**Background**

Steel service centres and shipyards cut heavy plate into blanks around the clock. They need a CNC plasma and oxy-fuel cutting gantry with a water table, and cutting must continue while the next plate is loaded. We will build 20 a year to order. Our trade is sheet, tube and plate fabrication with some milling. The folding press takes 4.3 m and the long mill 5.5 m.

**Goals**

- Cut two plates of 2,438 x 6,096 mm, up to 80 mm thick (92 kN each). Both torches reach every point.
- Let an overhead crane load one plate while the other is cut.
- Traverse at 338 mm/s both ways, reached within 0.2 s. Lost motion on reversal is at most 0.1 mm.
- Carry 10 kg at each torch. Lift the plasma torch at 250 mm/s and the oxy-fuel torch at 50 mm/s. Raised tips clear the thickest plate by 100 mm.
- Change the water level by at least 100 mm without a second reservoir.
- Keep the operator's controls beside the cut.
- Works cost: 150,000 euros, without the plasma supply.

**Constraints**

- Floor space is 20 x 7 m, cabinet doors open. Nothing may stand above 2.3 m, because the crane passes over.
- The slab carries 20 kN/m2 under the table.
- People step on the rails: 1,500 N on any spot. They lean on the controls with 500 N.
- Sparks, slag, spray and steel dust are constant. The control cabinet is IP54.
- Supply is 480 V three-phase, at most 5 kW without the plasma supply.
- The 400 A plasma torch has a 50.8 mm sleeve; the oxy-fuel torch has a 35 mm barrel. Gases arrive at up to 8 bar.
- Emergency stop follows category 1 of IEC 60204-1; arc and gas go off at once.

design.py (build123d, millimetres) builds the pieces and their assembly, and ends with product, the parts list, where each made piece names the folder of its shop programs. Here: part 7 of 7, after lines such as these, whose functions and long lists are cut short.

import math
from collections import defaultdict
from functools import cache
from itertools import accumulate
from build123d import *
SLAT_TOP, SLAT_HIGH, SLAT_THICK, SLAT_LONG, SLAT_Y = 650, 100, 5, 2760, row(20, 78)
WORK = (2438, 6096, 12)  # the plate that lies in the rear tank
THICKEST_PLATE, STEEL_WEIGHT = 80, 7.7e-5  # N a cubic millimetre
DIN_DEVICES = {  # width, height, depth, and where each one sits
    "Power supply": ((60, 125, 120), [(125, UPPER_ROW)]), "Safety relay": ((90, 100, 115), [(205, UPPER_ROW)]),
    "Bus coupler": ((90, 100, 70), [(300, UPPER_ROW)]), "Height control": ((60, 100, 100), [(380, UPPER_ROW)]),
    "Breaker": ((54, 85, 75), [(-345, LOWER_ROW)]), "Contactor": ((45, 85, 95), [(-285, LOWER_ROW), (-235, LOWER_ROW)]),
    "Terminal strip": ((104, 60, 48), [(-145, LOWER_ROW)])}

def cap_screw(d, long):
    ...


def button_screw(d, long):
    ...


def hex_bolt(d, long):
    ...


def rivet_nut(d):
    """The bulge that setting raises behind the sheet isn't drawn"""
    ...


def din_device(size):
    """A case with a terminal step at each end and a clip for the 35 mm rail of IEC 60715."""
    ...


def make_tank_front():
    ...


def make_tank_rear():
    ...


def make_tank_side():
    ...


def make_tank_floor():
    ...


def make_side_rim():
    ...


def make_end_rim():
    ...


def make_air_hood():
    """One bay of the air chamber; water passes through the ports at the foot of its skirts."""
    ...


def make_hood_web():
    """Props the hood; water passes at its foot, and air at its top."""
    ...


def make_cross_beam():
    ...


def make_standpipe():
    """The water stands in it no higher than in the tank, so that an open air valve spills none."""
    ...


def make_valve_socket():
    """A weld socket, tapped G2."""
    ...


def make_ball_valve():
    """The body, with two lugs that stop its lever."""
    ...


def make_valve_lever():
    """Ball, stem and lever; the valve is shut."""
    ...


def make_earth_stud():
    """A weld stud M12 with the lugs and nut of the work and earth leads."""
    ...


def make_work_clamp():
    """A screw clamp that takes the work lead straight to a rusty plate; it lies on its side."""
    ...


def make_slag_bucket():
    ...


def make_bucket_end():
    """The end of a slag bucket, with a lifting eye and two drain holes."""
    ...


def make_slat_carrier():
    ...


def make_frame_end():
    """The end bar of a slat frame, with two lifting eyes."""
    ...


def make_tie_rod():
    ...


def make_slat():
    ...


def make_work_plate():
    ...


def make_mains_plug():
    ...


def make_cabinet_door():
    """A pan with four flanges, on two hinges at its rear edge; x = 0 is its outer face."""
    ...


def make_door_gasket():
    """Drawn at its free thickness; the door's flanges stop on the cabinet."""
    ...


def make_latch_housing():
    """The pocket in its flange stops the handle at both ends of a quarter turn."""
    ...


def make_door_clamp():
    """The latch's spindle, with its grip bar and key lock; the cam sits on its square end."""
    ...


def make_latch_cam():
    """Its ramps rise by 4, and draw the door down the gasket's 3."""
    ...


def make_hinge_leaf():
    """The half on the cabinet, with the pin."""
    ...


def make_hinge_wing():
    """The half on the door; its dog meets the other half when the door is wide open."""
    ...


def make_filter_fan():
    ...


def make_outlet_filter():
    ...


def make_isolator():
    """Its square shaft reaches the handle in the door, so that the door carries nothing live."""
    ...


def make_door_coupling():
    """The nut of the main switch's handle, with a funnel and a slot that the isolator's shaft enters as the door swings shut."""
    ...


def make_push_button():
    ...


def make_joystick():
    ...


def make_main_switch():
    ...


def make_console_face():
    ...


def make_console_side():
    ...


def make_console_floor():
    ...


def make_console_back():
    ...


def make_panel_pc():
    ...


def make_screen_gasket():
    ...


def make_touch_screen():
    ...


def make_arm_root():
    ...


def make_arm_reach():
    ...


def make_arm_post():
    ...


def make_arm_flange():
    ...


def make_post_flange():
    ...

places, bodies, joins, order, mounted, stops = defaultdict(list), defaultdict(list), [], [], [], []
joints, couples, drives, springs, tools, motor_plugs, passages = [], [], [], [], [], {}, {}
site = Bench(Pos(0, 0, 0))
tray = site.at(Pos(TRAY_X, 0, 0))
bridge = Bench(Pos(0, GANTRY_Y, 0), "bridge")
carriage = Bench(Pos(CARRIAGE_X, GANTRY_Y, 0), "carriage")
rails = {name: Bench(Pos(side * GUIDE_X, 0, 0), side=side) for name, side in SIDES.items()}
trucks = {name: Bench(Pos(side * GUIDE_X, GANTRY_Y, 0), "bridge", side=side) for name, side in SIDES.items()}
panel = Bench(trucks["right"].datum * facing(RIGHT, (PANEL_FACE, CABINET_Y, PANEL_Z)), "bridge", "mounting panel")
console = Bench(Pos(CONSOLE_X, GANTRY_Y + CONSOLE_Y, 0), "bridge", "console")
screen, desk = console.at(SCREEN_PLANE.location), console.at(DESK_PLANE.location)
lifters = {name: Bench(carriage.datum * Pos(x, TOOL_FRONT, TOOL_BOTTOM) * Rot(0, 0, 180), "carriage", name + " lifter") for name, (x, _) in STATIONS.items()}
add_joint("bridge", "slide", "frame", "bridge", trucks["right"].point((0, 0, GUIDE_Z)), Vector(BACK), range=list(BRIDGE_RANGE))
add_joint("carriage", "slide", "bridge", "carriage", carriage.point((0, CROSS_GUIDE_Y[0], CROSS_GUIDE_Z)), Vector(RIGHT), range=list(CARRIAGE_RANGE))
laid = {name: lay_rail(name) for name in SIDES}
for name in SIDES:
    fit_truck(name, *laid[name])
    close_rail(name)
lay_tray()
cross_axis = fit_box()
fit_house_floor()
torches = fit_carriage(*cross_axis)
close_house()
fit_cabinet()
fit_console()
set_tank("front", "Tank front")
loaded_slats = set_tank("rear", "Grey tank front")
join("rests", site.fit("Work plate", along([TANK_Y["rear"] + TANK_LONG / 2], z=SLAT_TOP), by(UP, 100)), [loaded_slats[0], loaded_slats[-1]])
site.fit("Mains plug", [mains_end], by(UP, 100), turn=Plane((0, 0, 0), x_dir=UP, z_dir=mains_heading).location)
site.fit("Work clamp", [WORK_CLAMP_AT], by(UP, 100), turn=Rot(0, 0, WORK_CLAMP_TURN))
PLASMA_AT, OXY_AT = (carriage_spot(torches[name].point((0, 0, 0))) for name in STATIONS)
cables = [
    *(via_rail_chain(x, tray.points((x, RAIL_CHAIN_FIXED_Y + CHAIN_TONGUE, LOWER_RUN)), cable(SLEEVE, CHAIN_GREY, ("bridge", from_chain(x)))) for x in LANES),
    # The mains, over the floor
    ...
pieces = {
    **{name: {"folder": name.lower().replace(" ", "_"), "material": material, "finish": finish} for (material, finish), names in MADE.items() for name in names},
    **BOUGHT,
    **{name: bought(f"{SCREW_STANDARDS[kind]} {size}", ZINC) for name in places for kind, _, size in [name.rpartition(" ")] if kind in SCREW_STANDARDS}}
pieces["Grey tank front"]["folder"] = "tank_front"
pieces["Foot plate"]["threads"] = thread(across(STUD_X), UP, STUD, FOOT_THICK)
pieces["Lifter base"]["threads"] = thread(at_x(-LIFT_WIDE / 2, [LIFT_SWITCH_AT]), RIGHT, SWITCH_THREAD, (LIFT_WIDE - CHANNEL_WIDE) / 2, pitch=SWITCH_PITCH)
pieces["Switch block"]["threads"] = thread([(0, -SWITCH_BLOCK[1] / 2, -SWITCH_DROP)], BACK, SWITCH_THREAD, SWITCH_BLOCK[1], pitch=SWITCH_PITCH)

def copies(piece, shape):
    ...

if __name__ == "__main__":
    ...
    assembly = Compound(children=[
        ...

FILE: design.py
        *copies("Safety relay", din_device(DIN_DEVICES["Safety relay"][0])),  # Safety relay
        *copies("Bus coupler", din_device(DIN_DEVICES["Bus coupler"][0])),  # Bus coupler
        *copies("Height control", din_device(DIN_DEVICES["Height control"][0])),  # Height control
        *copies("Breaker", din_device(DIN_DEVICES["Breaker"][0])),  # Breaker
        *copies("Contactor", din_device(DIN_DEVICES["Contactor"][0])),  # Contactor
        *copies("Terminal strip", din_device(DIN_DEVICES["Terminal strip"][0])),  # Terminal strip
        *copies("Isolator", make_isolator()),  # Isolator
        *copies("Cabinet door", make_cabinet_door()),  # Cabinet door
        *copies("Door gasket", make_door_gasket()),  # Door gasket
        *copies("Rivet nut M4", rivet_nut(4)),  # Rivet nut M4
        *copies("Filter fan", make_filter_fan()),  # Filter fan
        *copies("Outlet filter", make_outlet_filter()),  # Outlet filter
        *copies("Main switch", make_main_switch()),  # Main switch
        *copies("Door coupling", make_door_coupling()),  # Door coupling
        *copies("Hinge wing", make_hinge_wing()),  # Hinge wing
        *copies("Hinge leaf", make_hinge_leaf()),  # Hinge leaf
        *copies("Door clamp", make_door_clamp()),  # Door clamp
        *copies("Latch housing", make_latch_housing()),  # Latch housing
        *copies("Latch cam", make_latch_cam()),  # Latch cam
        *copies("Arm flange", make_arm_flange()),  # Arm flange
        *copies("Arm root", make_arm_root()),  # Arm root
        *copies("Arm reach", make_arm_reach()),  # Arm reach
        *copies("Arm post", make_arm_post()),  # Arm post
        *copies("Post flange", make_post_flange()),  # Post flange
        *copies("Console face", make_console_face()),  # Console face
        *copies("Console floor", make_console_floor()),  # Console floor
        *copies("Console side", make_console_side()),  # Console side
        *copies("Panel PC", make_panel_pc()),  # Panel PC
        *copies("Screen gasket", make_screen_gasket()),  # Screen gasket
        *copies("Touch screen", make_touch_screen()),  # Touch screen
        *copies("Joystick", make_joystick()),  # Joystick
        *copies("Push button", make_push_button()),  # Push button
        *copies("Console back", make_console_back()),  # Console back
        *copies("Tank floor", make_tank_floor()),  # Tank floor
        *copies("Air hood", make_air_hood()),  # Air hood
        *copies("Hood web", make_hood_web()),  # Hood web
        *copies("Tank front", make_tank_front()),  # Tank front
        *copies("Tank rear", make_tank_rear()),  # Tank rear
        *copies("Tank side", make_tank_side()),  # Tank side
        *copies("Cross beam", make_cross_beam()),  # Cross beam
        *copies("End rim", make_end_rim()),  # End rim
        *copies("Side rim", make_side_rim()),  # Side rim
        *copies("Earth stud", make_earth_stud()),  # Earth stud
        *copies("Standpipe", make_standpipe()),  # Standpipe
        *copies("Valve socket", make_valve_socket()),  # Valve socket
        *copies("Ball valve", make_ball_valve()),  # Ball valve
        *copies("Valve lever", make_valve_lever()),  # Valve lever
        *copies("Slag bucket", make_slag_bucket()),  # Slag bucket
        *copies("Bucket end", make_bucket_end()),  # Bucket end
        *copies("Frame end", make_frame_end()),  # Frame end
        *copies("Slat carrier", make_slat_carrier()),  # Slat carrier
        *copies("Tie rod", make_tie_rod()),  # Tie rod
        *copies("Slat", make_slat()),  # Slat
        *copies("Grey tank front", make_tank_front()),  # Grey tank front
        *copies("Work plate", make_work_plate()),  # Work plate
        *copies("Mains plug", make_mains_plug()),  # Mains plug
        *copies("Work clamp", make_work_clamp()),  # Work clamp
        *copies("Bolt M10x20", hex_bolt(10, 20)),  # Bolt M10x20
        *copies("Button screw M4x8", button_screw(4, 8)),  # Button screw M4x8
        *copies("Button screw M4x10", button_screw(4, 10)),  # Button screw M4x10
        *copies("Button screw M4x16", button_screw(4, 16)),  # Button screw M4x16
        *copies("Button screw M5x10", button_screw(5, 10)),  # Button screw M5x10
        *copies("Button screw M5x16", button_screw(5, 16)),  # Button screw M5x16
        *copies("Button screw M5x20", button_screw(5, 20)),  # Button screw M5x20
        *copies("Button screw M6x12", button_screw(6, 12)),  # Button screw M6x12
        *copies("Button screw M6x16", button_screw(6, 16)),  # Button screw M6x16
        *copies("Button screw M6x20", button_screw(6, 20)),  # Button screw M6x20
        *copies("Button screw M8x20", button_screw(8, 20)),  # Button screw M8x20
        *copies("Screw M3x6", cap_screw(3, 6)),  # Screw M3x6
        *copies("Screw M3x10", cap_screw(3, 10)),  # Screw M3x10
        *copies("Screw M4x10", cap_screw(4, 10)),  # Screw M4x10
        *copies("Screw M4x12", cap_screw(4, 12)),  # Screw M4x12
        *copies("Screw M4x16", cap_screw(4, 16)),  # Screw M4x16
        *copies("Screw M5x16", cap_screw(5, 16)),  # Screw M5x16
        *copies("Screw M5x20", cap_screw(5, 20)),  # Screw M5x20
        *copies("Screw M5x25", cap_screw(5, 25)),  # Screw M5x25
        *copies("Screw M5x80", cap_screw(5, 80)),  # Screw M5x80
        *copies("Screw M6x12", cap_screw(6, 12)),  # Screw M6x12
        *copies("Screw M6x16", cap_screw(6, 16)),  # Screw M6x16
        *copies("Screw M6x20", cap_screw(6, 20)),  # Screw M6x20
        *copies("Screw M6x25", cap_screw(6, 25)),  # Screw M6x25
        *copies("Screw M6x30", cap_screw(6, 30)),  # Screw M6x30
        *copies("Screw M6x35", cap_screw(6, 35)),  # Screw M6x35
        *copies("Screw M6x40", cap_screw(6, 40)),  # Screw M6x40
        *copies("Screw M6x45", cap_screw(6, 45)),  # Screw M6x45
        *copies("Screw M6x110", cap_screw(6, 110)),  # Screw M6x110
        *copies("Screw M8x12", cap_screw(8, 12)),  # Screw M8x12
        *copies("Screw M8x20", cap_screw(8, 20)),  # Screw M8x20
        *copies("Screw M8x25", cap_screw(8, 25)),  # Screw M8x25
        *copies("Screw M8x30", cap_screw(8, 30)),  # Screw M8x30
        *copies("Screw M8x35", cap_screw(8, 35)),  # Screw M8x35
        *copies("Screw M10x20", cap_screw(10, 20)),  # Screw M10x20
        *copies("Screw M10x25", cap_screw(10, 25)),  # Screw M10x25
        *copies("Screw M12x40", cap_screw(12, 40)),  # Screw M12x40
        *copies("Screw M12x55", cap_screw(12, 55)),  # Screw M12x55
        *copies("Screw M16x30", cap_screw(16, 30)),  # Screw M16x30
    ])

    plasma_cut, oxy_cut = (SLAT_TOP + WORK[2] + gap - torches[name].point((0, 0, 0)).Z for name, gap in (("plasma", 4), ("oxy", 8)))
    show = [
        {"move": {"bridge": 2200, "carriage": -600}, "seconds": 0.8},
        {"move": {"plasma lift": plasma_cut}, "seconds": 0.5},
        {"move": {"carriage": 1100}, "seconds": 0.9, "steady": True},
        {"move": {"bridge": 4800}, "seconds": 1.1, "steady": True},
        {"move": {"carriage": -600}, "seconds": 0.9, "steady": True},
        {"move": {"bridge": 2200}, "seconds": 1.1, "steady": True},
        {"move": {"plasma lift": 0, "oxy lift": oxy_cut}, "seconds": 0.5},
        {"move": {"carriage": 1400}, "seconds": 1, "steady": True},
        {"move": {"oxy lift": 0}, "seconds": 0.4},
        {"move": {"bridge": -3000, "carriage": 0}, "seconds": 1.3}]

    product = {
        "name": "CNC plasma and oxy-fuel cutting gantry with water table",
        "yearly": 20,
        "pieces": pieces,
        "bodies": {"frame": bodies["frame"], **bodies},
        "joins": joins,
        "joints": joints,
        "stops": stops,
        "couples": couples,
        "springs": springs,
        "drives": drives,
        "tools": tools,
        "cables": cables,
        "order": order,
        "show": show,
        "carries": [{"on": loaded_slats, "newtons": round(WORK[0] * WORK[1] * THICKEST_PLATE * STEEL_WEIGHT, -3)}],
        "stands": False,
        # Feet and brackets are anchored, and of each anchor only what stands above the concrete is drawn; the tanks stand by their weight alone
        "mounted": mounted,
        # The IP number is the cabinet's, with its gasket, filters and glands; motors, sensors and the board's box are IP65 or better.
        "spec": {"grams": 15_000_000, "volts": 480, "watts": 5000, "ip": 54,
                 "flows": [{"of": "water" if name.endswith("drain") else "air", "bar": 0.07, **passage} for name, passage in passages.items()]}}
